Hand-over note after the visit to a builder of small quad bikes

They need a coil-over shock absorber for the front wheels: spring and damper in one unit, with spring preload that the owner can set. They will take 100,000 a year.

**Mounting**
- The bolt centres are 260 mm apart at full droop, give or take 2 mm.
- Each end takes an M10 bolt in a fork that clamps an eye 21 mm wide. The fork cheeks reach 15 mm past the bolt centre towards the unit.
- The upper fork is on the frame and the lower one on the swinging arm. The unit leans up to 30° from upright and turns up to 10° each way about each bolt.
- There is room for 65 mm across, and the unit may weigh 1.4 kg.

**Ride**
- Travel is at least 35 mm.
- Quad and rider at rest put 1,800 N on each unit. At the softest setting this should use 20 to 40% of the travel.
- A hard landing puts 5,000 N on it. The spring must not close solid, at any setting.
- At 0.3 m/s they want at least 500 N of damping as it extends and 120 N as it closes.

**Adjustment**
- From softest to hardest, it must take up at least 800 N more load at the same ride height.
- The owner does this with the unit on the quad and the wheel off the ground, using a hand tool with 150 mm of leverage and no more than 250 N at the hand. The setting must then stay put.

**Surroundings**
- It lives in mud and wet grass and gets hosed down. It must not leak, and the adjuster must still turn.

The maker is a general vehicle-parts firm. It has machining, moulding, casting, forging, presswork, powder metal, welding, heat treatment, spring winding and coating in house or close by, and the usual suppliers of standard parts.

**Design reasoning**

**What the quad asks of the spring**

I give the unit 36 mm of travel. With 450 N of preload at the softest setting and a rate of 112 N/mm, the resting load uses (1,800 − 450) / 112 = 12 mm, or 33% of the travel. Another 800 N at the same height needs 7.1 mm of lift at the lower spring seat, so I provide 9 mm. At the hardest setting and full travel the spring is compressed 4 + 9 + 36 = 49 mm and pushes with 49 × 112 = 5,490 N. I size the load path for 6,000 N.

**Getting enough spring between the eyes**

The spring has 9 mm wire, is 56 mm outside and 127 mm long as fitted, with 5.75 working turns and two closed ends. Coated, it closes at 71 mm. The shortest it gets in normal travel is 127 − 9 − 36 = 82 mm, which leaves 11 mm.

That room comes from the upper seat, which is dished 11 mm into the spring. A flat seat at the same place on the rod would leave a 116 mm spring, which would have to shrink to 71 mm and so close solid.

Stress is high: about 950 MPa at full travel on the softest setting and 1,170 MPa on the hardest, with the correction for coil curvature. Wire of 10 mm would ease it, but even wound to the full 65 mm the same rate needs 5.5 working turns. They close at about 76 mm, which leaves 6 mm where such a spring needs 8 mm, and it would have no room to sit off centre. I stay with 9 mm and call for peened, preset chrome-silicon spring wire.

**Where the displaced oil goes**

The entering rod displaces 78 mm² × 36 mm = 2.8 cm³ of oil. A single-tube damper takes this up with a floating piston and gas in line with the stroke. Bumper, piston and valves take 40 mm of the 114 mm inside the body, and travel with its overrun another 47 mm. The 27 mm left is tight for a floating piston and its gas, and the rod seal must hold a gas charge for life.

I choose two tubes. The inner one has a 20 mm bore and a 1 mm wall; the outer one is 32 mm outside with a 28 mm bore. The gap between them is 236 mm² by about 107 mm, or 25 cm³, about nine times what the rod displaces. It holds about 16 cm³ of oil, standing 68 mm high. Leaning 30° lowers one side by 8 mm, so the base valve stays covered. This layout needs the body at the bottom, on the arm.

**Two valves, two directions**

As the unit extends, the piston works on 236 mm² and forces oil past six spring-steel discs of 0.2 mm. Two small grooves in their seat pass oil at low speed. As it closes, a light plate on the piston lifts, and only the oil displaced by the rod bends six more discs in the base valve. I estimate at least 570 N and 160 N at 0.3 m/s.

At 1 m/s the pressure may reach 120 bar. The inner tube then sees 12 MPa × 10 mm / 1 mm = 120 MPa, which suits S355 steel.

**A preload setting that stays put in mud**

A threaded collar with a lock ring adjusts finely. But a 1.5 mm pitch thread is 0.92 mm deep and would leave 1.08 mm of the outer tube's 2 mm wall. It also packs with mud, and depends on the owner tightening the lock.

I use a collar whose lower edge has two sets of five notches, resting on two lugs welded to the tube. Each 35° of turn gives 2.25 mm, and the spring drops the next notch onto the lug. A hook spanner turns it. Hosing washes grease out, so the notches' flanks slope only 23°, to suit dry steel too. With dry friction put at 0.3, the last step takes about 1,520 N × 17.5 mm × tan 39.7° = 22 Nm on the ramp and 1,520 N × 23.5 mm × 0.3 = 11 Nm at the flange, so about 220 N at 150 mm. Flanks of 35° would take about 310 N. Greased, the 23° cam takes about 125 N.

The lower ridges still hold the setting, as the lug must climb about 0.8 mm to get back over one. For each kN of spring load the flank alone resists with 17.5 × tan 23° = 7.4 Nm, and the spring can drag a dry flange round with no more than 23.5 × 0.3 = 7.1 Nm. Dry, the lug's own friction raises the resistance to 17.5 × tan 39.7° = 14.5 Nm. A dry notch may not drop by itself, so the owner then turns the collar on until it sits.

A nylon guide between collar and spring has a 37.5 mm spigot, which centres the 38 mm bore of the lower coil.

**Ends of travel**

A 24 mm polyurethane stop on the rod meets the jam nut after 36 mm. In the 11 mm before the coils close at the hardest setting it should take over 4 kN on top of the spring. At the softest setting the spring alone reaches 40 × 112 = 4,480 N as the nut meets the stop, so a 5,000 N landing leaves the stop about 500 N to take. A second bumper inside the damper ends the extension.

**Eyes that twist**

A plain metal bearing would carry the load, but grit gets in and any misalignment bends the rod. I use a moulded polyurethane bush, squeezed between a steel ring and a greased sleeve 14 mm outside, 10.2 mm in the bore and 21 mm long. The bolt clamps the sleeve. The bush twists, then slips at about 3 Nm.

**Making 100,000 a year**

The mass limit allows a steel body, which can be welded. The spring alone is 1,144 mm of wire, or 570 g.

- Tubes, rings and sleeves are cut from tube.
- The base cup and eye boss are cold formed in a soft weldable steel, then milled to fit the rings.
- Lugs, collar and upper seat are pressed from S355. The collar's ten cam notches are then milled.
- Piston, base valve and rod guide are pressed from powder, with the valve ports along the pressing direction, then steam treated to close the pores.
- Valve discs, check plates, clamp washers and the closing washer are blanked from strip; the piston ring is turned from PTFE.
- Bushes, stops and the spring guide are moulded, with draft.
- The main spring is coiled cold, its ends are ground, and it is powder coated. The two small valve springs are coiled too, and their retainers are cold formed.
- The rod is C45, induction hardened, ground and hard chromed.

Rod seal, O-ring, guide liner, nuts, nut washer and rivet are bought.

**Order of assembly**

The body and the rod eye are welded and painted first. The rod gets its guide, slid on from the piston end over a cone, then bumper and valves. The base valve is pressed into the inner tube, 24 mL of oil goes in, and the guide is pressed home on the bench. This cartridge slides into the body over another 18 mL. The closing washer follows and the tube's rim is rolled over it. Then come bushes, sleeves, greased collar, spring guide, bump stop, jam nut, spring and upper seat. With the spring compressed, the rod eye is screwed on, aligned and locked.

**Check against the brief**

- Bolt centres: met as drawn, 260 mm, up to 261.1 mm as the inner bumper gives. The 0.9 mm left below the limit must cover the parts' tolerances and the bumper's creep, which are still to be worked out.
- Forks: met unloaded, but missed in a landing if the upper cheeks are wide and square-ended. The sleeves are 21 mm wide. Outside that width the base cup stays 18 mm from its bolt centre and the upper seat 20 mm. With the eye turned 10°, the seat's edge still clears a wide, square-ended cheek, but only by 0.4 mm before the bush gives under load. In a landing it gives more than that. Only a cheek about 56 mm wide reaches under that edge; one of 30 mm stays 2.7 mm clear before the bush gives. The buyer must say how wide the upper cheeks are, and wide ones need rounded corners.
- Turning 10° each way: met, by 3 Nm / 0.5 Nm per degree = 6° of twist and then by slip; wear is to be tested.
- Lean of 30°: met, as the low side of the oil still stands 68 − 8 = 60 mm high.
- Width: met, 56 mm of the 65 mm allowed. The upper seat centres the spring only loosely, so it may reach 62 mm.
- Mass: met, about 1.35 kg with oil, against 1.4 kg.
- Travel: met, 36 mm where 35 mm is asked.
- Resting load: met, 33% of travel, between 20 and 40%.
- Landing at 5,000 N: the spring stays open at every setting: even alone it shortens only to 131 − 5,000 / 112 = 86 mm, and it closes at 71 mm. With a 1.5 mm wall the outer tube would come near yield round the lug welds at 6,000 N. It carries a front wheel, so its wall is 2 mm, taken from the bore. The collar then bears 2.5 mm from the middle of the wall instead of 2.25 mm, but bending stress falls with the square of the wall: 2.5 / 2.25 × (1.5 / 2)² = 63%, so it should reach about two thirds of yield. A 2.5 mm wall would bring the unit to 1.39 kg. Strength is to be tested.
- Damping: estimated above both targets; to be tested, also with hot oil.
- Adjustment: met, 9 × 112 = 1,008 N, at about 125 N of hand force when greased and 220 N dry. The notches hold the setting. Dry friction is a guess, and above 0.36 it would take more than the 250 N allowed, so the hand force is to be tested without grease.
- Mud and water: to be tested. The zinc-plated jam nut sits 4 mm from the chrome and will corrode first, so it needs a tougher coating, such as zinc-nickel.

The spring remains the main open risk. It bears full strokes only as occasional events, and a broken spring could drop a front corner. With 40 mm of travel it would have 7 mm to spare, just under the 7.3 mm that EN 13906-1 asks even for static use. So the bump stop ends the travel at 36 mm, which still meets the brief and leaves 7 + 4 = 11 mm. The spring's fatigue life is to be worked out from its stress range and the number of full strokes, which the buyer must name, and then tested. If it falls short, the spring needs thicker wire and more room between its seats, and weight must be saved elsewhere to stay within 1.4 kg.

**Open points**

- Before release: all the sums, changes and tests named above.
- Meanwhile: the buyer's answers on the cheeks and the full strokes.

design.py (build123d, millimetres) builds the pieces and their assembly, and ends with product, the parts list, where each made piece names the folder of its shop programs. Its other words: bodies: what moves as one, the first standing still; joins: how the copies of a body hold; joints: a tree, each at 0 in the pose drawn; holds_by: the pair that keeps a setting, or hand, or load; stops: copies that meet at the end of a range; followers: pushed along until they touch; springs: their two ends; order: each copy with the way it comes from, and how far; show: about six seconds of the product at work; stands: false if it is held, hung or bolted down; mounted: what a wall, door or bench holds; set: formed after fitting; flexes: a piece that bends as the hinge; part_of: the larger machine; carries: the load of its use; yearly: how many are made in a year; spec: the ratings, loads, sizes and flows of such a product; turn: leaves its place by turning.

FILE: design.py
"""Coil-over shock absorber for a small quad: twin-tube oil damper, five-step preload collar."""
from math import cos, radians, tan

from build123d import *


# Eyes: the sleeves' bores take M10 bolts
EYE_CENTRES = 260
RING_D, RING_MOUTH, RING_W, RING_EDGE = 28, 24.5, 18, 0.5
RING_BORE, RING_LEAD = 22, 3  # the waist stiffens the ring and locks the bush in
SLEEVE_D, SLEEVE_BORE, SLEEVE_L, SLEEVE_EDGE = 14, 10.2, 21, 0.2
BUSH_L, BUSH_GRIP, BUSH_DRAFT, BUSH_EDGE = 17, 0.3, 0.15, 0.8
BUSH_TWIST = 15  # each way; the bush is 75 Shore A, 0.5 Nm a degree, and slips on its greased sleeve at about 3 Nm

# Body
TUBE_D, TUBE_BORE = 32, 28
SEAT_BORE, SEAT_DEPTH, RIM_BORE, RIM_R = 29.6, 10, 25, 2  # bored mouth and rolled rim
CUP_AT, NECK_D, NECK_H, DOME_D, DOME_H, CUP_H = 12, 15, 4.5, 31, 8.5, 15
WELD_BAND_W, WELD_BAND_D = 5, 32.4  # the seam weld's band, without its ripples
CUP_SPIGOT_D, CUP_SPIGOT_H, LEDGE_DEPTH, FUNNEL, SUMP_D, SUMP_Z = 27.8, 3.5, 2, 1.2, 19.5, 10
LUG_AT, LUG_L, LUG_W, LUG_T = 90, 18, 6.5, 4
DIMPLE_D, DIMPLE_DEPTH, DIMPLE_PITCH = 3, 1.4, 10
# Coining a dimple raises a weld projection behind it. The four melt down to nuggets of 5.5, which carry 6 kN at 63 MPa; they are drawn at full height
PIP_D, PIP_TIP, PIP_H = 4.5, 3.5, 0.8

# Preload collar: five settings, 9 mm in all; cam and flange are greased, and a hook spanner turns it with about 19 Nm, or 33 Nm dry
COLLAR_AT, COLLAR_H, COLLAR_BORE, COLLAR_T, COLLAR_R = 86, 23, 32.5, 2.5, 3
HOOK_NOTCHES, HOOK_W, HOOK_DEPTH, HOOK_ANGLE = 8, 6, 2.5, 30
CAM_STEPS, CAM_RISE, CAM_TURN = 5, 2.25, 35
CAM_SLOPE, CAM_REACH, CAM_R = 23, 8.5, 3.5

# Spring and its seats
SPRING_D, WIRE_D, SPRING_L, SPRING_COILS, SPRING_TIP = 56, 9, 127, 5.75, 130  # end coils not wound smaller than the rest
SPRING_FREE = 131  # 112 N/mm, so 450 N at the lowest setting
FLANGE_D = 54
PILOT_D, PILOT_H, PILOT_T, PILOT_DRAFT, PILOT_LEAD, PILOT_R = 37.5, 7, 1, 0.1, 1, 0.3  # a guide centres the lower end coil on the tube
DISH_D, DISH_MOUTH, DISH_DEPTH, DISH_T, DISH_R, DISH_HOLE = 30, 35, 11, 3, 2.5, 10.5
BOSS_D, BOSS_CORE, BOSS_TAP_DEPTH = 16, 8.8, 13.5
JAM_AF, JAM_H = 14, 8  # JIS B 1181 small nut, M10 x 1.25

# Stops, of 50 Shore D polyurethane. At the top setting the bump stop has 11 mm, and takes over 4 kN, before the coils close
STOP_D, STOP_L, STOP_R = 20, 24, 1
STOP_BORE, STOP_MOUTH, STOP_DRAFT, STOP_NOSE_D, STOP_NOSE_H = 9.8, 10.4, 0.2, 15, 3
BUMPER_D, BUMPER_BORE, BUMPER_L, BUMPER_DRAFT, BUMPER_R = 16.5, 9.5, 10, 0.1, 0.5  # gives 0.3 to 1.1 mm under the preload

# Rod: 10 f7 once chromed
ROD_D, ROD_EDGE, ROD_ROOT_R, SHOULDER_EDGE = 9.95, 0.8, 0.4, 0.3
EYE_THREAD, EYE_PITCH, EYE_THREAD_L, EYE_END_L, EYE_ENGAGED = 10, 1.25, 24, 26, 11
STEM_D, STEM_PITCH, STEM_L, STEM_THREAD_L = 6, 1, 30, 10.5  # discs and clamp washer centre on the plain shank

# Inner tube, rod guide and seals
INNER_D, INNER_BORE, INNER_L, INNER_EDGE = 22, 20, 107.5, 0.3
SPIGOT_D, SPIGOT_H = 20.05, 3.5  # guide and base valve are pressed into the tube, oil-tight
GUIDE_D, GUIDE_WAIST, GUIDE_H, GUIDE_RIM_H, DRAIN_D, DRAIN_Z = 29.5, 26, 20, 6.5, 1.5, 11.8
LINER_D, LINER_BORE, LINER_L, LIP_BORE = 12, 10, 10, 10.6  # wrapped bush, ISO 3547, seated under a lip
SEAL_D, SEAL_H, WELL_D, WELL_DEPTH, WELL_DRAFT = 22, 7, 18, 2, 0.4  # seat for a 10 x 22 x 7 seal, and the drained well under it
LEAD_L, LEAD_W = 1, 0.35  # lead-ins for liner and seal
ORING_BORE, ORING_CORD, ORING_ROOT, ORING_GROOVE, ORING_Z = 27, 1.5, 27.2, 2, 16.5
CLOSER_D, CLOSER_BORE, CLOSER_T = 28.4, 12, 2

# Piston and base valve: at least 570 N in rebound and 160 N in compression at 0.3 m/s, in oil of ISO VG 15
PISTON_D, PISTON_H, BAND_ROOT = 19.6, 10, 18.6
BAND_BORE, BAND_T, BAND_W, BAND_PLAY, BAND_GAP = 18.75, 0.6, 4, 0.1, 0.4
FOOT_D, FOOT_H, FOOT_PLAY, FOOT_EDGE, FOOT_LAND = 24, 3.5, 0.2, 0.6, 0.2
VALVE_HOLE, PORTS = 6.2, 4
DISC_PORT, DISC_CIRCLE, DISC_FEED = 2, 14, 1.5  # ports that the discs shut
PLATE_PORT, PLATE_CIRCLE, PLATE_FEED = 3.5, 13, 3  # ports that the check plate shuts
FEED_L, FEED_DEPTH, FEED_FLARE, FEED_DRAFT = 7, 1.7, 20, 10
DISC_D, DISC_T, REBOUND_DISCS, COMPRESSION_DISCS = 17.5, 0.2, 6, 6
BLEEDS, BLEED_W, BLEED_DEPTH = 2, 1.1, 0.25
CLAMP_D, CLAMP_T = 8.2, 0.2
PLATE_BORE, PLATE_T, PLATE_LIFT = 8.2, 0.5, 0.8
RETAINER_NOSE, RETAINER_HUB, RETAINER_D, RETAINER_H, RETAINER_T = 8, 9.5, 17, 8, 2
CHECK_D, CHECK_WIRE, CHECK_FREE, CHECK_COILS = 11.5, 0.7, 6.8, 2.5
NUT_AF, NUT_H, NUT_COLLAR_H = 10, 5.2, 1.8  # ISO 7040 M6
WASHER_D, WASHER_BORE, WASHER_T = 12, 6.4, 1.6  # ISO 7089 M6
RIVET_D, RIVET_HEAD_D, RIVET_HEAD_H, RIVET_BORE, RIVET_BORE_DEPTH, RIVET_ROLL_D = 6, 11, 1.8, 4.2, 2.4, 9  # semi-tubular, 6 x 20

# Stations along the axis, from the body eye
AXIS_Z = SPRING_D / 2
TUBE_AT = CUP_AT + CUP_H
FOOT_AT = TUBE_AT + CUP_SPIGOT_H - LEDGE_DEPTH
FOOT_TOP = FOOT_AT + FOOT_H + SPIGOT_H
GUIDE_AT = FOOT_AT + FOOT_H + INNER_L - SPIGOT_H
CLOSER_AT = GUIDE_AT + GUIDE_H
STOP_AT = CLOSER_AT + CLOSER_T
SHOULDER_AT = GUIDE_AT - BUMPER_L
PISTON_TOP = SHOULDER_AT - RETAINER_H
PISTON_AT = PISTON_TOP - PISTON_H
PILOT_AT = COLLAR_AT + COLLAR_H
SPRING_AT = PILOT_AT + PILOT_T
DISH_AT = SPRING_AT + SPRING_L - DISH_DEPTH
BOSS_AT = DISH_AT + DISH_T
JAM_AT = DISH_AT - JAM_H

CAM_DEPTH = LUG_AT + LUG_L / 2 - COLLAR_AT
RIM_T = (TUBE_D - SEAT_BORE) / 2
TUBE_L = STOP_AT + RIM_T - TUBE_AT
ROD_L = BOSS_AT + EYE_ENGAGED - SHOULDER_AT
BOSS_L = EYE_CENTRES - BOSS_AT - CUP_AT
CHECK_L = RETAINER_H - RETAINER_T - PLATE_T
RIVET_AT = FOOT_AT - COMPRESSION_DISCS * DISC_T - CLAMP_T
RIVET_GRIP = FOOT_TOP + RETAINER_H - RIVET_AT
WASHER_AT = PISTON_AT - REBOUND_DISCS * DISC_T - CLAMP_T - WASHER_T
STROKE = JAM_AT - STOP_AT - STOP_L
UP = (Align.CENTER, Align.CENTER, Align.MIN)


def profile(corners):
    """A sketch from its corners, each (x, y) or (x, y, radius)."""
    with BuildSketch() as sketch:
        Polygon(*[corner[:2] for corner in corners], align=None)
        for x, y, radius in [corner for corner in corners if len(corner) == 3]:
            fillet(sketch.vertices().sort_by_distance((x, y, 0))[0], radius)
    return sketch.sketch


def annulus(d, bore, height):
    with BuildPart() as ring:
        with BuildSketch():
            Circle(d / 2)
            Circle(bore / 2, mode=Mode.SUBTRACT)
        extrude(amount=height)
    return ring.part


def make_eye_ring():
    outer, mouth, bore = RING_D / 2, RING_MOUTH / 2, RING_BORE / 2
    with BuildPart() as ring:
        with BuildSketch(Plane.XZ):
            add(profile([(mouth, 0), (outer, 0), (outer, RING_W), (mouth, RING_W), (bore, RING_W - RING_LEAD), (bore, RING_LEAD)]))
        revolve(axis=Axis.Z)
        chamfer(ring.edges().filter_by(GeomType.CIRCLE).group_by(SortBy.RADIUS)[-1], RING_EDGE)
    return ring.part


def make_sleeve():
    with BuildPart() as sleeve:
        add(annulus(SLEEVE_D, SLEEVE_BORE, SLEEVE_L))
        chamfer(sleeve.edges().filter_by(GeomType.CIRCLE), SLEEVE_EDGE)
    return sleeve.part


def make_bush():
    """Drawn as moulded: oversize in the ring, undersize on the sleeve."""
    inner, waist, end = SLEEVE_D / 2 - BUSH_GRIP, RING_BORE / 2 + BUSH_GRIP, BUSH_L / 2
    with BuildPart() as bush:
        with BuildSketch(Plane.XZ):
            add(profile([(inner, 0), (waist, 0), (waist, RING_W / 2 - RING_LEAD), (RING_MOUTH / 2 + BUSH_GRIP, end, BUSH_EDGE), (inner + BUSH_DRAFT, end, BUSH_EDGE)]))
        revolve(axis=Axis.Z)
        mirror(about=Plane.XY)
    return bush.part


def cup_section(funnel=FUNNEL):
    """Neck, dome and spigot outside; inside, a funnel leads the base valve onto a ledge that centres it over a sump."""
    top, ledge = CUP_H + CUP_SPIGOT_H, CUP_H + CUP_SPIGOT_H - LEDGE_DEPTH
    band, seat = CUP_H - WELD_BAND_W, (FOOT_D + FOOT_PLAY) / 2
    outside = [(0, 0), (NECK_D / 2, 0), (NECK_D / 2, NECK_H, 1.5), (DOME_D / 2, DOME_H, 2), (DOME_D / 2, band), (WELD_BAND_D / 2, band + 0.4),
               (WELD_BAND_D / 2, CUP_H), (CUP_SPIGOT_D / 2, CUP_H), (CUP_SPIGOT_D / 2, top)]
    inside = [(seat + funnel, top), (seat, top - funnel), (seat, ledge), (SUMP_D / 2, ledge), (SUMP_D / 2, SUMP_Z, 2), (0, SUMP_Z)]
    return outside + inside


def make_base_cup():
    with BuildPart() as cup:
        with BuildSketch(Plane.XZ):
            add(profile(cup_section()))
        revolve(axis=Axis.Z)
        with Locations((0, 0, -CUP_AT)):  # saddle for the eye ring
            Cylinder(RING_D / 2, RING_W, rotation=(90, 0, 0), mode=Mode.SUBTRACT)
    return cup.part


def make_outer_tube():
    under_rim = TUBE_L - RIM_T
    with BuildPart() as tube:
        with BuildSketch(Plane.XZ):
            add(profile([(TUBE_BORE / 2, 0), (TUBE_D / 2, 0), (TUBE_D / 2, TUBE_L, RIM_R), (RIM_BORE / 2, TUBE_L), (RIM_BORE / 2, under_rim),
                         (SEAT_BORE / 2, under_rim, RIM_R - RIM_T), (SEAT_BORE / 2, under_rim - SEAT_DEPTH), (TUBE_BORE / 2, under_rim - SEAT_DEPTH)]))
        revolve(axis=Axis.Z)
    return tube.part


def lug_projections():
    with BuildPart() as projections:
        with Locations((0, 0, -PIP_H)), GridLocations(0, DIMPLE_PITCH, 1, 2):
            Cone(PIP_TIP - PIP_D / 2, PIP_D / 2, 2 * PIP_H, align=UP)
        with Locations((0, 0, -TUBE_D / 2)):
            Cylinder(TUBE_D / 2, 2 * LUG_L, rotation=(90, 0, 0), mode=Mode.SUBTRACT)
    return projections.part


def make_cam_lug():
    """Lies along y, curved to the tube; z points away from the tube, which only the two weld projections touch."""
    with BuildPart() as lug:
        with BuildSketch(Plane.XZ):
            with Locations((0, -TUBE_D / 2)):
                Circle(TUBE_D / 2 + PIP_H + LUG_T)
                Circle(TUBE_D / 2 + PIP_H, mode=Mode.SUBTRACT)
        extrude(amount=LUG_L, both=True)
        with BuildSketch():
            SlotOverall(LUG_L, LUG_W, rotation=90)
        extrude(amount=2 * LUG_T, both=True, mode=Mode.INTERSECT)
        add(lug_projections())
        with Locations((0, 0, PIP_H + LUG_T)), GridLocations(0, DIMPLE_PITCH, 1, 2):
            Hole(DIMPLE_D / 2, DIMPLE_DEPTH)
    return lug.part


def cam_notch(step):
    """One notch of the cam, seen from outside. The first and the last have an upright flank, which stops the collar."""
    slope, below = radians(CAM_SLOPE), -2
    apex = CAM_DEPTH - step * CAM_RISE - CAM_R + CAM_R / cos(slope)
    foot = apex - CAM_REACH * tan(slope)
    if step == 0:
        return [(-CAM_R, below), (CAM_REACH, below), (CAM_REACH, foot), (-CAM_R, apex + CAM_R * tan(slope), CAM_R)]
    if step == CAM_STEPS - 1:
        return [(-CAM_REACH, below), (CAM_R, below), (CAM_R, apex + CAM_R * tan(slope), CAM_R), (-CAM_REACH, foot)]
    return [(-CAM_REACH, below), (CAM_REACH, below), (CAM_REACH, foot), (0, apex, CAM_R), (-CAM_REACH, foot)]


def make_cam_collar():
    inner, outer, under = COLLAR_BORE / 2, COLLAR_BORE / 2 + COLLAR_T, COLLAR_H - COLLAR_T
    with BuildPart() as collar:
        with BuildSketch(Plane.XZ):
            add(profile([(inner, 0), (outer, 0), (outer, under, COLLAR_R), (FLANGE_D / 2, under), (FLANGE_D / 2, COLLAR_H), (inner, COLLAR_H, COLLAR_R + COLLAR_T)]))
        revolve(axis=Axis.Z)
        with BuildSketch(Plane.XY.offset(COLLAR_H)):  # notches for a hook spanner
            with PolarLocations(FLANGE_D / 2, HOOK_NOTCHES, HOOK_ANGLE):
                RectangleRounded(2 * HOOK_DEPTH, HOOK_W, 1)
        extrude(amount=-2 * COLLAR_T, mode=Mode.SUBTRACT)
        for step in range(CAM_STEPS):
            with BuildSketch(*[Plane.YZ.rotated((0, 0, side + step * CAM_TURN)) for side in (0, 180)]):
                add(profile(cam_notch(step)))
            extrude(amount=outer + 1, mode=Mode.SUBTRACT)
    return collar.part


def make_spring_guide():
    """The spring clamps its flange, on which the collar turns; the spigot fills the gap between end coil and tube."""
    bore, spigot = COLLAR_BORE / 2, PILOT_D / 2
    with BuildPart() as guide:
        with BuildSketch(Plane.XZ):
            add(profile([(bore, 0), (FLANGE_D / 2, 0), (FLANGE_D / 2, PILOT_T), (spigot, PILOT_T, PILOT_R), (spigot - PILOT_DRAFT, PILOT_H - PILOT_LEAD),
                         (spigot - PILOT_LEAD, PILOT_H), (bore + PILOT_DRAFT, PILOT_H)]))
        revolve(axis=Axis.Z)
    return guide.part


def make_spring():
    return annulus(SPRING_D, SPRING_D - 2 * WIRE_D, SPRING_L)


def dish(hole, rim):
    """A sheet cup that centres the spring, with the flange that bears on it."""
    middle, flange = DISH_T / 2, DISH_DEPTH + DISH_T / 2
    with BuildPart() as shell:
        with BuildSketch(Plane.XZ):
            with BuildLine():
                FilletPolyline((hole / 2, middle), (DISH_D / 2 - middle, middle), (DISH_MOUTH / 2 - middle, flange), (rim / 2, flange), radius=DISH_R + middle)
            trace(line_width=DISH_T)
        revolve(axis=Axis.Z)
    return shell.part


def make_spring_seat():
    return dish(DISH_HOLE, FLANGE_D)


def make_eye_boss():
    with BuildPart() as boss:
        add(annulus(BOSS_D, BOSS_CORE, BOSS_L))
        Cylinder(EYE_THREAD / 2, BOSS_TAP_DEPTH, align=UP, mode=Mode.SUBTRACT)
        with Locations((0, 0, EYE_CENTRES - BOSS_AT)):  # saddle for the eye ring
            Cylinder(RING_D / 2, RING_D, rotation=(90, 0, 0), mode=Mode.SUBTRACT)
    return boss.part


def make_piston_rod():
    """The origin lies on the shoulder that the piston is clamped against."""
    with BuildPart() as rod:
        Cylinder(ROD_D / 2, ROD_L, align=UP)
        chamfer(rod.edges().sort_by(Axis.Z)[0], SHOULDER_EDGE)
        with BuildSketch(Plane.XY.offset(ROD_L)):
            Circle(EYE_THREAD / 2)
        extrude(amount=-EYE_END_L)
        with BuildSketch():
            Circle(STEM_D / 2)
        extrude(amount=-STEM_L)
        ends = rod.edges().filter_by(GeomType.CIRCLE).sort_by(Axis.Z)
        chamfer([ends[0], ends[-1]], ROD_EDGE)
        fillet(rod.faces().filter_by(Plane.XY).sort_by(Axis.Z)[1].inner_wires()[0].edges(), ROD_ROOT_R)
    return rod.part


def make_bump_stop():
    """The waist of its bore grips the rod lightly; the nose takes the jam nut."""
    widest = STOP_L - STOP_NOSE_H
    with BuildPart() as stop:
        with BuildSketch(Plane.XZ):
            add(profile([(STOP_MOUTH / 2, 0), (STOP_D / 2 - STOP_DRAFT, 0, STOP_R), (STOP_D / 2, widest), (STOP_NOSE_D / 2, STOP_L, STOP_R),
                         (STOP_MOUTH / 2, STOP_L), (STOP_BORE / 2, widest)]))
        revolve(axis=Axis.Z)
    return stop.part


def make_rebound_bumper():
    """Narrower than the retainer that backs it, with room in the bore to bulge."""
    inner, outer, end = BUMPER_BORE / 2, BUMPER_D / 2, BUMPER_L / 2
    with BuildPart() as bumper:
        with BuildSketch(Plane.XZ):
            add(profile([(inner, 0), (outer, 0), (outer - BUMPER_DRAFT, end, BUMPER_R), (inner + BUMPER_DRAFT, end, BUMPER_R)]))
        revolve(axis=Axis.Z)
        mirror(about=Plane.XY)
    return bumper.part


def make_inner_tube():
    with BuildPart() as tube:
        add(annulus(INNER_D, INNER_BORE, INNER_L))
        chamfer(tube.edges().filter_by(GeomType.CIRCLE).group_by(SortBy.RADIUS)[0], INNER_EDGE)
    return tube.part


def guide_compact(stock=0):
    with BuildPart() as guide:
        for d, start in ((SPIGOT_D + stock, 0), (GUIDE_WAIST, SPIGOT_H), (GUIDE_D, GUIDE_H - GUIDE_RIM_H)):
            with Locations((0, 0, start)):
                Cylinder(d / 2, GUIDE_H - start, align=UP)
        with Locations((0, 0, GUIDE_H)):
            CounterBoreHole((LIP_BORE - stock) / 2, (SEAL_D - stock) / 2, SEAL_H - stock / 2)
        with Locations((0, 0, GUIDE_H - SEAL_H - WELL_DEPTH)):
            Cone(WELL_D / 2 - WELL_DRAFT, WELL_D / 2 + WELL_DRAFT, 2 * WELL_DEPTH, align=UP, mode=Mode.SUBTRACT)
    return guide.part


def make_rod_guide():
    with BuildPart() as guide:
        add(guide_compact())
        Cylinder(LINER_D / 2, LINER_L, align=UP, mode=Mode.SUBTRACT)
        for face in guide.faces().sort_by(Axis.Z)[0], guide.faces().sort_by(Axis.Z)[-1]:
            mouth = face.inner_wires()[0].edge()
            with Locations(Plane(mouth.arc_center, z_dir=-face.normal_at())):
                Cone(mouth.radius + LEAD_W, mouth.radius, LEAD_L, align=UP, mode=Mode.SUBTRACT)
        with Locations((0, 0, ORING_Z - ORING_GROOVE / 2)):
            add(annulus(TUBE_D, ORING_ROOT, ORING_GROOVE), mode=Mode.SUBTRACT)
        with BuildSketch(Plane.YZ):  # drains the well under the seal to the reservoir
            with Locations((0, DRAIN_Z)):
                Circle(DRAIN_D / 2)
        extrude(amount=GUIDE_D, mode=Mode.SUBTRACT)
    return guide.part


def make_closing_washer():
    return annulus(CLOSER_D, CLOSER_BORE, CLOSER_T)


def feeds(height):
    """Channels that lead oil past the discs below, or the plate above, into the ports that the other face shuts."""
    top, flare = Plane(origin=(0, 0, height), x_dir=(1, 0, 0), z_dir=(0, 0, -1)), 2 * FEED_L * tan(radians(FEED_FLARE))
    with BuildPart() as channels:
        for face, circle, width, start in ((Plane.XY, PLATE_CIRCLE, PLATE_FEED, 0), (top, DISC_CIRCLE, DISC_FEED, 180 / PORTS)):
            with BuildSketch(face):
                with PolarLocations((circle + FEED_L) / 2, PORTS, start):
                    Trapezoid(width + flare, FEED_L, 90 - FEED_FLARE, rotation=90)
            extrude(amount=FEED_DEPTH, taper=FEED_DRAFT)
    return channels.part


def ports(height):
    with BuildPart() as holes:
        Cylinder(VALVE_HOLE / 2, height, align=UP)
        for d, circle, start in ((PLATE_PORT, PLATE_CIRCLE, 0), (DISC_PORT, DISC_CIRCLE, 180 / PORTS)):
            with PolarLocations(circle / 2, PORTS, start):
                Cylinder(d / 2, height, align=UP)
    return holes.part

def piston_compact():
    with BuildPart() as piston:
        Cylinder(PISTON_D / 2, PISTON_H, align=UP)
        add([ports(PISTON_H), feeds(PISTON_H)], mode=Mode.SUBTRACT)
        with BuildSketch():  # grooves in the seat bleed oil past the shut discs at low speed
            with PolarLocations(DISC_CIRCLE / 2, BLEEDS, 180 / PORTS):
                Rectangle(FEED_L, BLEED_W, align=(Align.MIN, Align.CENTER))
        extrude(amount=BLEED_DEPTH, taper=FEED_DRAFT, mode=Mode.SUBTRACT)
    return piston.part


def make_piston():
    groove = BAND_W + BAND_PLAY
    with BuildPart() as piston:
        add(piston_compact())
        with Locations((0, 0, (PISTON_H - groove) / 2)):
            add(annulus(INNER_D, BAND_ROOT, groove), mode=Mode.SUBTRACT)
    return piston.part


def make_base_valve(stock=0):
    height, nose = FOOT_H + SPIGOT_H, FOOT_D / 2 - FOOT_LAND
    with BuildPart() as valve:
        Cone(nose - FOOT_EDGE, nose, FOOT_EDGE, align=UP)
        with Locations((0, 0, FOOT_EDGE)):
            Cylinder(FOOT_D / 2, FOOT_H - FOOT_EDGE, align=UP)
        Cylinder((SPIGOT_D + stock) / 2, height, align=UP)
        add([ports(height), feeds(height)], mode=Mode.SUBTRACT)
    return valve.part


def make_piston_ring():
    with BuildPart() as ring:
        add(annulus(BAND_BORE + 2 * BAND_T, BAND_BORE, BAND_W))
        Box(INNER_D, BAND_GAP, BAND_W, align=(Align.MIN, Align.CENTER, Align.MIN), mode=Mode.SUBTRACT)
    return ring.part

def make_valve_disc():
    return annulus(DISC_D, VALVE_HOLE, DISC_T)


def make_clamp_washer():
    return annulus(CLAMP_D, VALVE_HOLE, CLAMP_T)


def make_check_plate():
    return annulus(DISC_D, PLATE_BORE, PLATE_T)


def make_check_spring():
    return annulus(CHECK_D, CHECK_D - 2 * CHECK_WIRE, CHECK_L)


def make_retainer():
    """The nose guides the check plate, the hub stops it, the head seats its spring."""
    with BuildPart() as retainer:
        for d, start in ((RETAINER_NOSE, 0), (RETAINER_HUB, PLATE_T + PLATE_LIFT), (RETAINER_D, RETAINER_H - RETAINER_T)):
            with Locations((0, 0, start)):
                Cylinder(d / 2, RETAINER_H - start, align=UP)
        with Locations((0, 0, RETAINER_H)):
            CounterSinkHole(VALVE_HOLE / 2, VALVE_HOLE / 2 + ROD_ROOT_R, counter_sink_angle=90)
    return retainer.part


def hex_nut(thread, flats, height):
    with BuildPart() as nut:
        Cylinder(flats * 0.6, height, align=UP)
        chamfer(nut.edges().filter_by(GeomType.CIRCLE), flats * 0.06, flats * 0.1)
        with BuildSketch():
            RegularPolygon(flats / 2, 6, major_radius=False)
        extrude(amount=height, mode=Mode.INTERSECT)
        Hole(thread / 2)
    return nut.part


def make_jam_nut():
    return hex_nut(EYE_THREAD, JAM_AF, JAM_H)


def make_piston_nut():
    with BuildPart() as nut:
        add(hex_nut(STEM_D, NUT_AF, NUT_H))
        with Locations((0, 0, NUT_H)):
            add(annulus(NUT_AF - 1, STEM_D, NUT_COLLAR_H))
    return nut.part


def make_nut_washer():
    return annulus(WASHER_D, WASHER_BORE, WASHER_T)


def make_rivet():
    """Drawn as set: the hollow tip is rolled over, so the shank doesn't swell and the discs aren't crushed."""
    shank, head, bore, roll, wall = RIVET_D / 2, RIVET_HEAD_D / 2, RIVET_BORE / 2, RIVET_ROLL_D / 2, (RIVET_D - RIVET_BORE) / 2
    tip = -RIVET_GRIP - wall
    with BuildPart() as rivet:
        with BuildSketch(Plane.XZ):
            add(profile([(0, RIVET_HEAD_H), (head, RIVET_HEAD_H, 1.5), (head, 0), (shank, 0), (shank, -RIVET_GRIP), (roll, -RIVET_GRIP), (roll, tip, 0.8),
                         (bore, tip, 0.8), (bore, tip + RIVET_BORE_DEPTH), (0, tip + RIVET_BORE_DEPTH)]))
        revolve(axis=Axis.Z)
    return rivet.part


def make_guide_liner():
    return annulus(LINER_D, LINER_BORE, LINER_L)


def make_rod_seal():
    """Oil lip toward z = 0, dust lip at the top; drawn as it sits on the rod."""
    rod, rim = ROD_D / 2, SEAL_D / 2
    with BuildPart() as seal:
        with BuildSketch(Plane.XZ):
            add(profile([(rod, 2), (rod + 1.5, 0.5), (rod + 2.5, 0.5), (rod + 2.5, 5), (rim - 1.5, 5), (rim - 1.5, 0), (rim, 0), (rim, SEAL_H),
                         (rod, SEAL_H), (rod, SEAL_H - 0.5), (rod + 1.5, 5)]))
        revolve(axis=Axis.Z)
    return seal.part


def make_o_ring():
    with BuildPart() as ring:
        Torus((ORING_BORE + ORING_CORD) / 2, ORING_CORD / 2)
    return ring.part


def axis_point(x):
    return [x, 0, AXIS_Z]


def on_axis(x, turn=0):
    """A piece's z along the damper, its y along the eyes' bolts."""
    return Plane(axis_point(x), x_dir=(0, 1, 0), z_dir=(1, 0, 0)).location * Rot(0, 0, turn)


if __name__ == "__main__":
    eyes, ring, bush, sleeve, lug = (0, EYE_CENTRES), make_eye_ring(), make_bush(), make_sleeve(), make_cam_lug()
    retainer, plate, check_spring = make_retainer(), make_check_plate(), make_check_spring()
    disc, clamp = make_valve_disc(), make_clamp_washer()
    assembly = Compound(children=[
        on_axis(TUBE_AT) * make_outer_tube(),  # Outer tube-1
        on_axis(CUP_AT) * make_base_cup(),  # Base cup-1
        *[on_axis(LUG_AT, turn) * Rot(90, 0, 0) * Pos(0, 0, TUBE_D / 2) * lug for turn in (-90, 90)],  # Cam lug
        *[Pos(x, 0, AXIS_Z - RING_W / 2) * ring for x in eyes],  # Eye ring
        *[Pos(x, 0, AXIS_Z) * Rot(180, 0, 0) * bush for x in eyes],  # Bush
        *[Pos(x, 0, AXIS_Z - SLEEVE_L / 2) * sleeve for x in eyes],  # Sleeve
        on_axis(FOOT_AT) * make_base_valve(),  # Base valve-1
        on_axis(RIVET_AT) * Rot(180, 0, 0) * make_rivet(),  # Rivet-1
        on_axis(FOOT_AT + FOOT_H) * make_inner_tube(),  # Inner tube-1
        on_axis(PISTON_AT) * make_piston(),  # Piston-1
        on_axis(PISTON_AT + (PISTON_H - BAND_W) / 2) * make_piston_ring(),  # Piston ring-1
        *[on_axis(x) * retainer for x in (FOOT_TOP, PISTON_TOP)],  # Retainer
        *[on_axis(x) * plate for x in (FOOT_TOP, PISTON_TOP)],  # Check plate
        *[on_axis(x + PLATE_T) * check_spring for x in (FOOT_TOP, PISTON_TOP)],  # Check spring
        *[on_axis(FOOT_AT - (n + 1) * DISC_T) * disc for n in range(COMPRESSION_DISCS)],  # Valve disc
        *[on_axis(PISTON_AT - (n + 1) * DISC_T) * disc for n in range(REBOUND_DISCS)],  # Valve disc
        *[on_axis(x) * clamp for x in (RIVET_AT, WASHER_AT + WASHER_T)],  # Clamp washer
        on_axis(WASHER_AT) * make_nut_washer(),  # Nut washer-1
        on_axis(WASHER_AT) * Rot(180, 0, 0) * make_piston_nut(),  # Piston nut-1
        on_axis(SHOULDER_AT) * make_piston_rod(),  # Piston rod-1
        on_axis(SHOULDER_AT + BUMPER_L / 2) * make_rebound_bumper(),  # Rebound bumper-1
        on_axis(GUIDE_AT) * make_rod_guide(),  # Rod guide-1
        on_axis(GUIDE_AT) * make_guide_liner(),  # Guide liner-1
        on_axis(GUIDE_AT + ORING_Z) * make_o_ring(),  # O-ring-1
        on_axis(CLOSER_AT - SEAL_H) * make_rod_seal(),  # Rod seal-1
        on_axis(CLOSER_AT) * make_closing_washer(),  # Closing washer-1
        on_axis(STOP_AT) * make_bump_stop(),  # Bump stop-1
        on_axis(COLLAR_AT) * make_cam_collar(),  # Cam collar-1
        on_axis(PILOT_AT) * make_spring_guide(),  # Spring guide-1
        on_axis(SPRING_AT, SPRING_TIP) * make_spring(),  # Spring-1
        on_axis(JAM_AT) * make_jam_nut(),  # Jam nut-1
        on_axis(DISH_AT) * make_spring_seat(),  # Spring seat-1
        on_axis(BOSS_AT) * make_eye_boss(),  # Eye boss-1
    ])


def made(folder, material, finish, **more):
    return {"folder": folder, "material": material, "finish": finish, **more}


def put(copies, way, travel):
    return {"put": copies.split(", "), "from": way, "travel": travel}


OUT, IN, TOP = [1, 0, 0], [-1, 0, 0], [0, 0, 1]
BLACK, ZINC, STEAMED = "#17181b paint", "zinc steel", "blackened steel"
TOP_SETTING = -(CAM_STEPS - 1) * CAM_TURN
DISCS = [f"Valve disc-{n + 1}" for n in range(COMPRESSION_DISCS + REBOUND_DISCS)]
BASE_DISCS, PISTON_DISCS = DISCS[:COMPRESSION_DISCS], DISCS[COMPRESSION_DISCS:]

product = {
    "name": "Coil-over shock absorber, 260 mm",
    "yearly": 100000,
    "part_of": "quad bike front suspension",
    "stands": False,
    "mounted": ["Sleeve-1"],  # both sleeves are bolted, one to the swinging arm and one to the frame
    "pieces": {
        "Outer tube": made("outer_tube", "structural steel S355", BLACK, set=True),
        "Base cup": made("base_cup", "cold-heading steel C10C", BLACK),
        "Cam lug": made("cam_lug", "structural steel S355", BLACK),
        "Eye ring": made("eye_ring", "structural steel S355", BLACK),
        "Eye boss": made("eye_boss", "cold-heading steel C10C", BLACK,
                         threads=[{"male": False, "d": EYE_THREAD, "pitch": EYE_PITCH, "from": [0, 0, 0], "to": [0, 0, BOSS_TAP_DEPTH]}]),
        "Bush": made("bush", "TPU", "#a9762c plastic"),
        "Sleeve": made("sleeve", "steel C45", "yellow zinc"),
        "Cam collar": made("cam_collar", "structural steel S355", ZINC),
        "Spring guide": made("spring_guide", "PA6", "black plastic"),
        "Spring": made("spring", "spring steel", "#e3141e paint"),
        "Spring seat": made("spring_seat", "structural steel S355", ZINC),
        "Piston rod": made("piston_rod", "steel C45", "chrome",
                           threads=[{"male": True, "d": EYE_THREAD, "pitch": EYE_PITCH, "from": [0, 0, ROD_L], "to": [0, 0, ROD_L - EYE_THREAD_L]},
                                    {"male": True, "d": STEM_D, "pitch": STEM_PITCH, "from": [0, 0, -STEM_L], "to": [0, 0, STEM_THREAD_L - STEM_L]}]),
        "Bump stop": made("bump_stop", "TPU", "black rubber"),
        "Rebound bumper": made("rebound_bumper", "TPU", "black rubber"),
        "Inner tube": made("inner_tube", "structural steel S355", "steel"),
        "Rod guide": made("rod_guide", "sintered steel", STEAMED),
        "Closing washer": made("closing_washer", "steel DC01", ZINC),
        "Piston": made("piston", "sintered steel", STEAMED),
        "Piston ring": made("piston_ring", "PTFE", "blue plastic", flexible=True),
        "Base valve": made("base_valve", "sintered steel", STEAMED),
        # The discs bend open by about 0.15 mm at their rims; they have no joint
        "Valve disc": made("valve_disc", "spring steel", "steel", flexible=True),
        "Clamp washer": made("clamp_washer", "spring steel", "steel"),
        "Check plate": made("check_plate", "spring steel", "steel"),
        "Check spring": made("check_spring", "spring steel", "steel"),
        "Retainer": made("retainer", "cold-heading steel C10C", "steel"),
        "Rivet": {"bought": "semi-tubular rivet 6 x 20, oval head, steel, grips 16.4", "material": ZINC, "finish": ZINC, "grams": 4.7, "set": True},
        "Nut washer": {"bought": "ISO7089 M6"},
        "Piston nut": {"bought": "ISO7040 M6"},
        "Jam nut": {"bought": "hexagon nut M10x1.25, 14 across flats, JIS B 1181", "material": "steel", "finish": ZINC, "grams": 5.8,
                    "threads": [{"male": False, "d": EYE_THREAD, "pitch": EYE_PITCH, "from": [0, 0, 0], "to": [0, 0, JAM_H]}]},
        "Guide liner": {"bought": "wrapped composite bush 10 x 12 x 10", "material": "mild steel strip with sintered bronze and PTFE lining", "finish": "tin-plated steel", "grams": 2.6},
        "Rod seal": {"bought": "damper rod seal 10 x 22 x 7, two lips, steel insert and garter spring, NBR", "material": "rubber NBR", "finish": "black rubber", "grams": 4.6},
        "O-ring": {"bought": f"ORING {ORING_BORE}x{ORING_CORD}", "material": "rubber NBR"},
    },
    "bodies": {
        "body": ["Outer tube-1"],
        "rod": ["Piston rod-1", "Piston-1", "Piston ring-1", "Retainer-2", "Check spring-2", *PISTON_DISCS, "Clamp washer-2", "Nut washer-1", "Piston nut-1",
                "Rebound bumper-1", "Jam nut-1", "Spring seat-1", "Eye boss-1", "Eye ring-2", "Bush-2"],
        "body sleeve": ["Sleeve-1"],
        "rod sleeve": ["Sleeve-2"],
        "collar": ["Cam collar-1", "Spring guide-1"],  # the guide rises with the collar, but need not turn with it
        "bump stop": ["Bump stop-1"],
        "refill plate": ["Check plate-1"],
        "bypass plate": ["Check plate-2"],
    },
    "joins": [
        ["Base cup-1", "Outer tube-1", "weld"], ["Eye ring-1", "Base cup-1", "weld"], ["Eye ring-2", "Eye boss-1", "weld"],  # MAG; the eyes' 3 mm fillets aren't drawn
        ["Cam lug-1", "Outer tube-1", "weld"], ["Cam lug-2", "Outer tube-1", "weld"],  # projection welds
        ["Bush-1", "Eye ring-1", "press"], ["Bush-2", "Eye ring-2", "press"], ["Sleeve-1", "Bush-1", "press"], ["Sleeve-2", "Bush-2", "press"],
        ["Guide liner-1", "Rod guide-1", "press"], ["Rod seal-1", "Rod guide-1", "press"], ["Rebound bumper-1", "Piston rod-1", "press"],
        ["Base valve-1", "Inner tube-1", "press"], ["Rod guide-1", "Inner tube-1", "press"], ["Rivet-1", "Retainer-1", "stake"],
        ["Piston ring-1", "Piston-1", "snap"],  # sprung into its groove, where it floats and oil presses it to the bore
        ["Outer tube-1", "Closing washer-1", "crimp"],  # the rim is rolled with the stack under load
    ],
    "joints": [
        # The rod can also turn, to line up the eyes, and the stops give a few millimetres beyond each end
        {"name": "stroke", "type": "slide", "on": "body", "moves": "rod", "at": axis_point(GUIDE_AT), "axis": IN, "range": [0, STROKE]},
        {"name": "preload", "type": "turn-slide", "on": "body", "moves": "collar", "at": axis_point(SPRING_AT), "axis": OUT,
         "range": {"turn": [TOP_SETTING, 0], "slide": [0, CAM_DEPTH]}},
        # The bump stop rides out with the rod after a stroke, and the body pushes it back
        {"name": "bump stop", "type": "slide", "on": "body", "moves": "bump stop", "at": axis_point(STOP_AT), "axis": OUT, "range": [0, STROKE],
         "holds_by": ["Bump stop-1", "Piston rod-1"]},
        {"name": "body eye", "type": "hinge", "on": "body", "moves": "body sleeve", "at": axis_point(0), "axis": TOP, "range": [-BUSH_TWIST, BUSH_TWIST], "flexes": "Bush-1"},
        {"name": "rod eye", "type": "hinge", "on": "rod", "moves": "rod sleeve", "at": axis_point(EYE_CENTRES), "axis": TOP, "range": [-BUSH_TWIST, BUSH_TWIST], "flexes": "Bush-2"},
        {"name": "refill", "type": "slide", "on": "body", "moves": "refill plate", "at": axis_point(FOOT_TOP), "axis": OUT, "range": [0, PLATE_LIFT]},
        {"name": "bypass", "type": "slide", "on": "rod", "moves": "bypass plate", "at": axis_point(PISTON_TOP), "axis": OUT, "range": [0, PLATE_LIFT]},
    ],
    "followers": [{"joint": "preload.slide", "between": ["Cam collar-1", "Cam lug-1"], "toward": -1}],
    "stops": [
        {"joint": "stroke", "at": 0, "between": ["Rebound bumper-1", "Rod guide-1"]},
        {"joint": "stroke", "at": STROKE, "between": ["Jam nut-1", "Bump stop-1"]},
        {"joint": "refill", "at": 0, "between": ["Check plate-1", "Base valve-1"]},
        {"joint": "refill", "at": PLATE_LIFT, "between": ["Check plate-1", "Retainer-1"]},
        {"joint": "bypass", "at": 0, "between": ["Check plate-2", "Piston-1"]},
        {"joint": "bypass", "at": PLATE_LIFT, "between": ["Check plate-2", "Retainer-2"]},
    ],
    "springs": [
        {"copy": "Spring-1", "from": ["collar", axis_point(SPRING_AT)], "to": ["rod", axis_point(SPRING_AT + SPRING_L)]},
        {"copy": "Check spring-1", "from": ["refill plate", axis_point(FOOT_TOP + PLATE_T)], "to": ["body", axis_point(FOOT_TOP + PLATE_T + CHECK_L)]},
        {"copy": "Check spring-2", "from": ["bypass plate", axis_point(PISTON_TOP + PLATE_T)], "to": ["rod", axis_point(PISTON_TOP + PLATE_T + CHECK_L)]},
    ],
    "carries": [{"on": ["Sleeve-2"], "newtons": 1800, "way": IN}],  # quad and rider at rest, at 33 % of the stroke
    "spec": {
        "size": [EYE_CENTRES + RING_D, SPRING_D, SPRING_D], "grams": 1300,
        # Full stroke at the top setting, the hook spanner, and rebound at 1 m/s
        "loads": [{"joint": "stroke", "newtons": 6000}, {"joint": "preload.turn", "newton_metres": 40}, {"in": "Inner tube-1", "bar": 120}],
        # With a plate shut, oil still passes the other way through the bleed and the discs
        "flows": [
            {"of": "oil", "bar": 120, "in": [LUG_AT, 0, AXIS_Z], "out": [PISTON_TOP + 4, 8, AXIS_Z], "open": {"bypass": PLATE_LIFT}, "shut": {"bypass": 0}},
            {"of": "oil", "bar": 65, "in": [LUG_AT, 13, AXIS_Z], "out": [LUG_AT, 0, AXIS_Z], "open": {"refill": PLATE_LIFT}, "shut": {"refill": 0}},
        ],
    },
    "order": [
        put("Base cup-1", OUT, 20), put("Eye ring-1", IN, 20), put("Outer tube-1", OUT, 20), put("Cam lug-1", [0, -1, 0], 15), put("Cam lug-2", [0, 1, 0], 15),
        {"group": "guide", "steps": [put("Rod guide-1", OUT, 20), put("Guide liner-1", IN, 15), put("Rod seal-1", OUT, 15), put("O-ring-1", OUT, 15)]},
        {"group": "piston rod", "steps": [
            put("Piston rod-1", OUT, 20), put("@guide", IN, 70),  # over a fitting cone on the stem, so that seal and liner pass no thread
            put("Rebound bumper-1", IN, 45), put("Retainer-2", IN, 35), put("Check spring-2", IN, 35), put("Check plate-2", IN, 35), put("Piston-1", IN, 35),
            put("Piston ring-1", IN, 30), *[put(copy, IN, 20) for copy in PISTON_DISCS], put("Clamp washer-2", IN, 20), put("Nut washer-1", IN, 20),
            put("Piston nut-1", IN, 20)]},
        {"group": "cartridge", "steps": [
            put("Base valve-1", OUT, 15), put("Check plate-1", OUT, 15), put("Check spring-1", OUT, 15), put("Retainer-1", OUT, 15),
            *[put(copy, IN, 15) for copy in BASE_DISCS], put("Clamp washer-1", IN, 15), put("Rivet-1", IN, 30), put("Inner tube-1", OUT, 25),
            put("@piston rod", OUT, 70)]},  # after 24 mL of damper oil; the guide is pressed home with the base valve's rim on a ring anvil
        put("@cartridge", OUT, 150),  # after 18 mL more in the body; the oil is not drawn
        put("Closing washer-1", OUT, 90), put("Bush-1", TOP, 25), put("Sleeve-1", TOP, 25),
        put("Cam collar-1", OUT, 160), put("Spring guide-1", OUT, 140),  # cam, lugs and flange greased with MoS2
        put("Bump stop-1", OUT, 90), put("Jam nut-1", OUT, 30), put("Spring-1", OUT, 140), put("Spring seat-1", OUT, 25),
        {"group": "rod eye", "steps": [put("Eye boss-1", IN, 20), put("Eye ring-2", OUT, 20), put("Bush-2", TOP, 25), put("Sleeve-2", TOP, 25)]},
        put("@rod eye", OUT, 25),
    ],
    "show": [
        {"move": {"stroke": STROKE, "bypass": PLATE_LIFT}, "seconds": 1},
        {"move": {"stroke": 0, "bypass": 0, "refill": PLATE_LIFT}, "seconds": 1.5},
        {"move": {"preload.turn": TOP_SETTING, "refill": 0}, "seconds": 2},
        {"move": {"stroke": STROKE * 0.7, "bypass": PLATE_LIFT}, "seconds": 0.6},
        {"move": {"stroke": 0, "bypass": 0}, "seconds": 1},
    ],
}
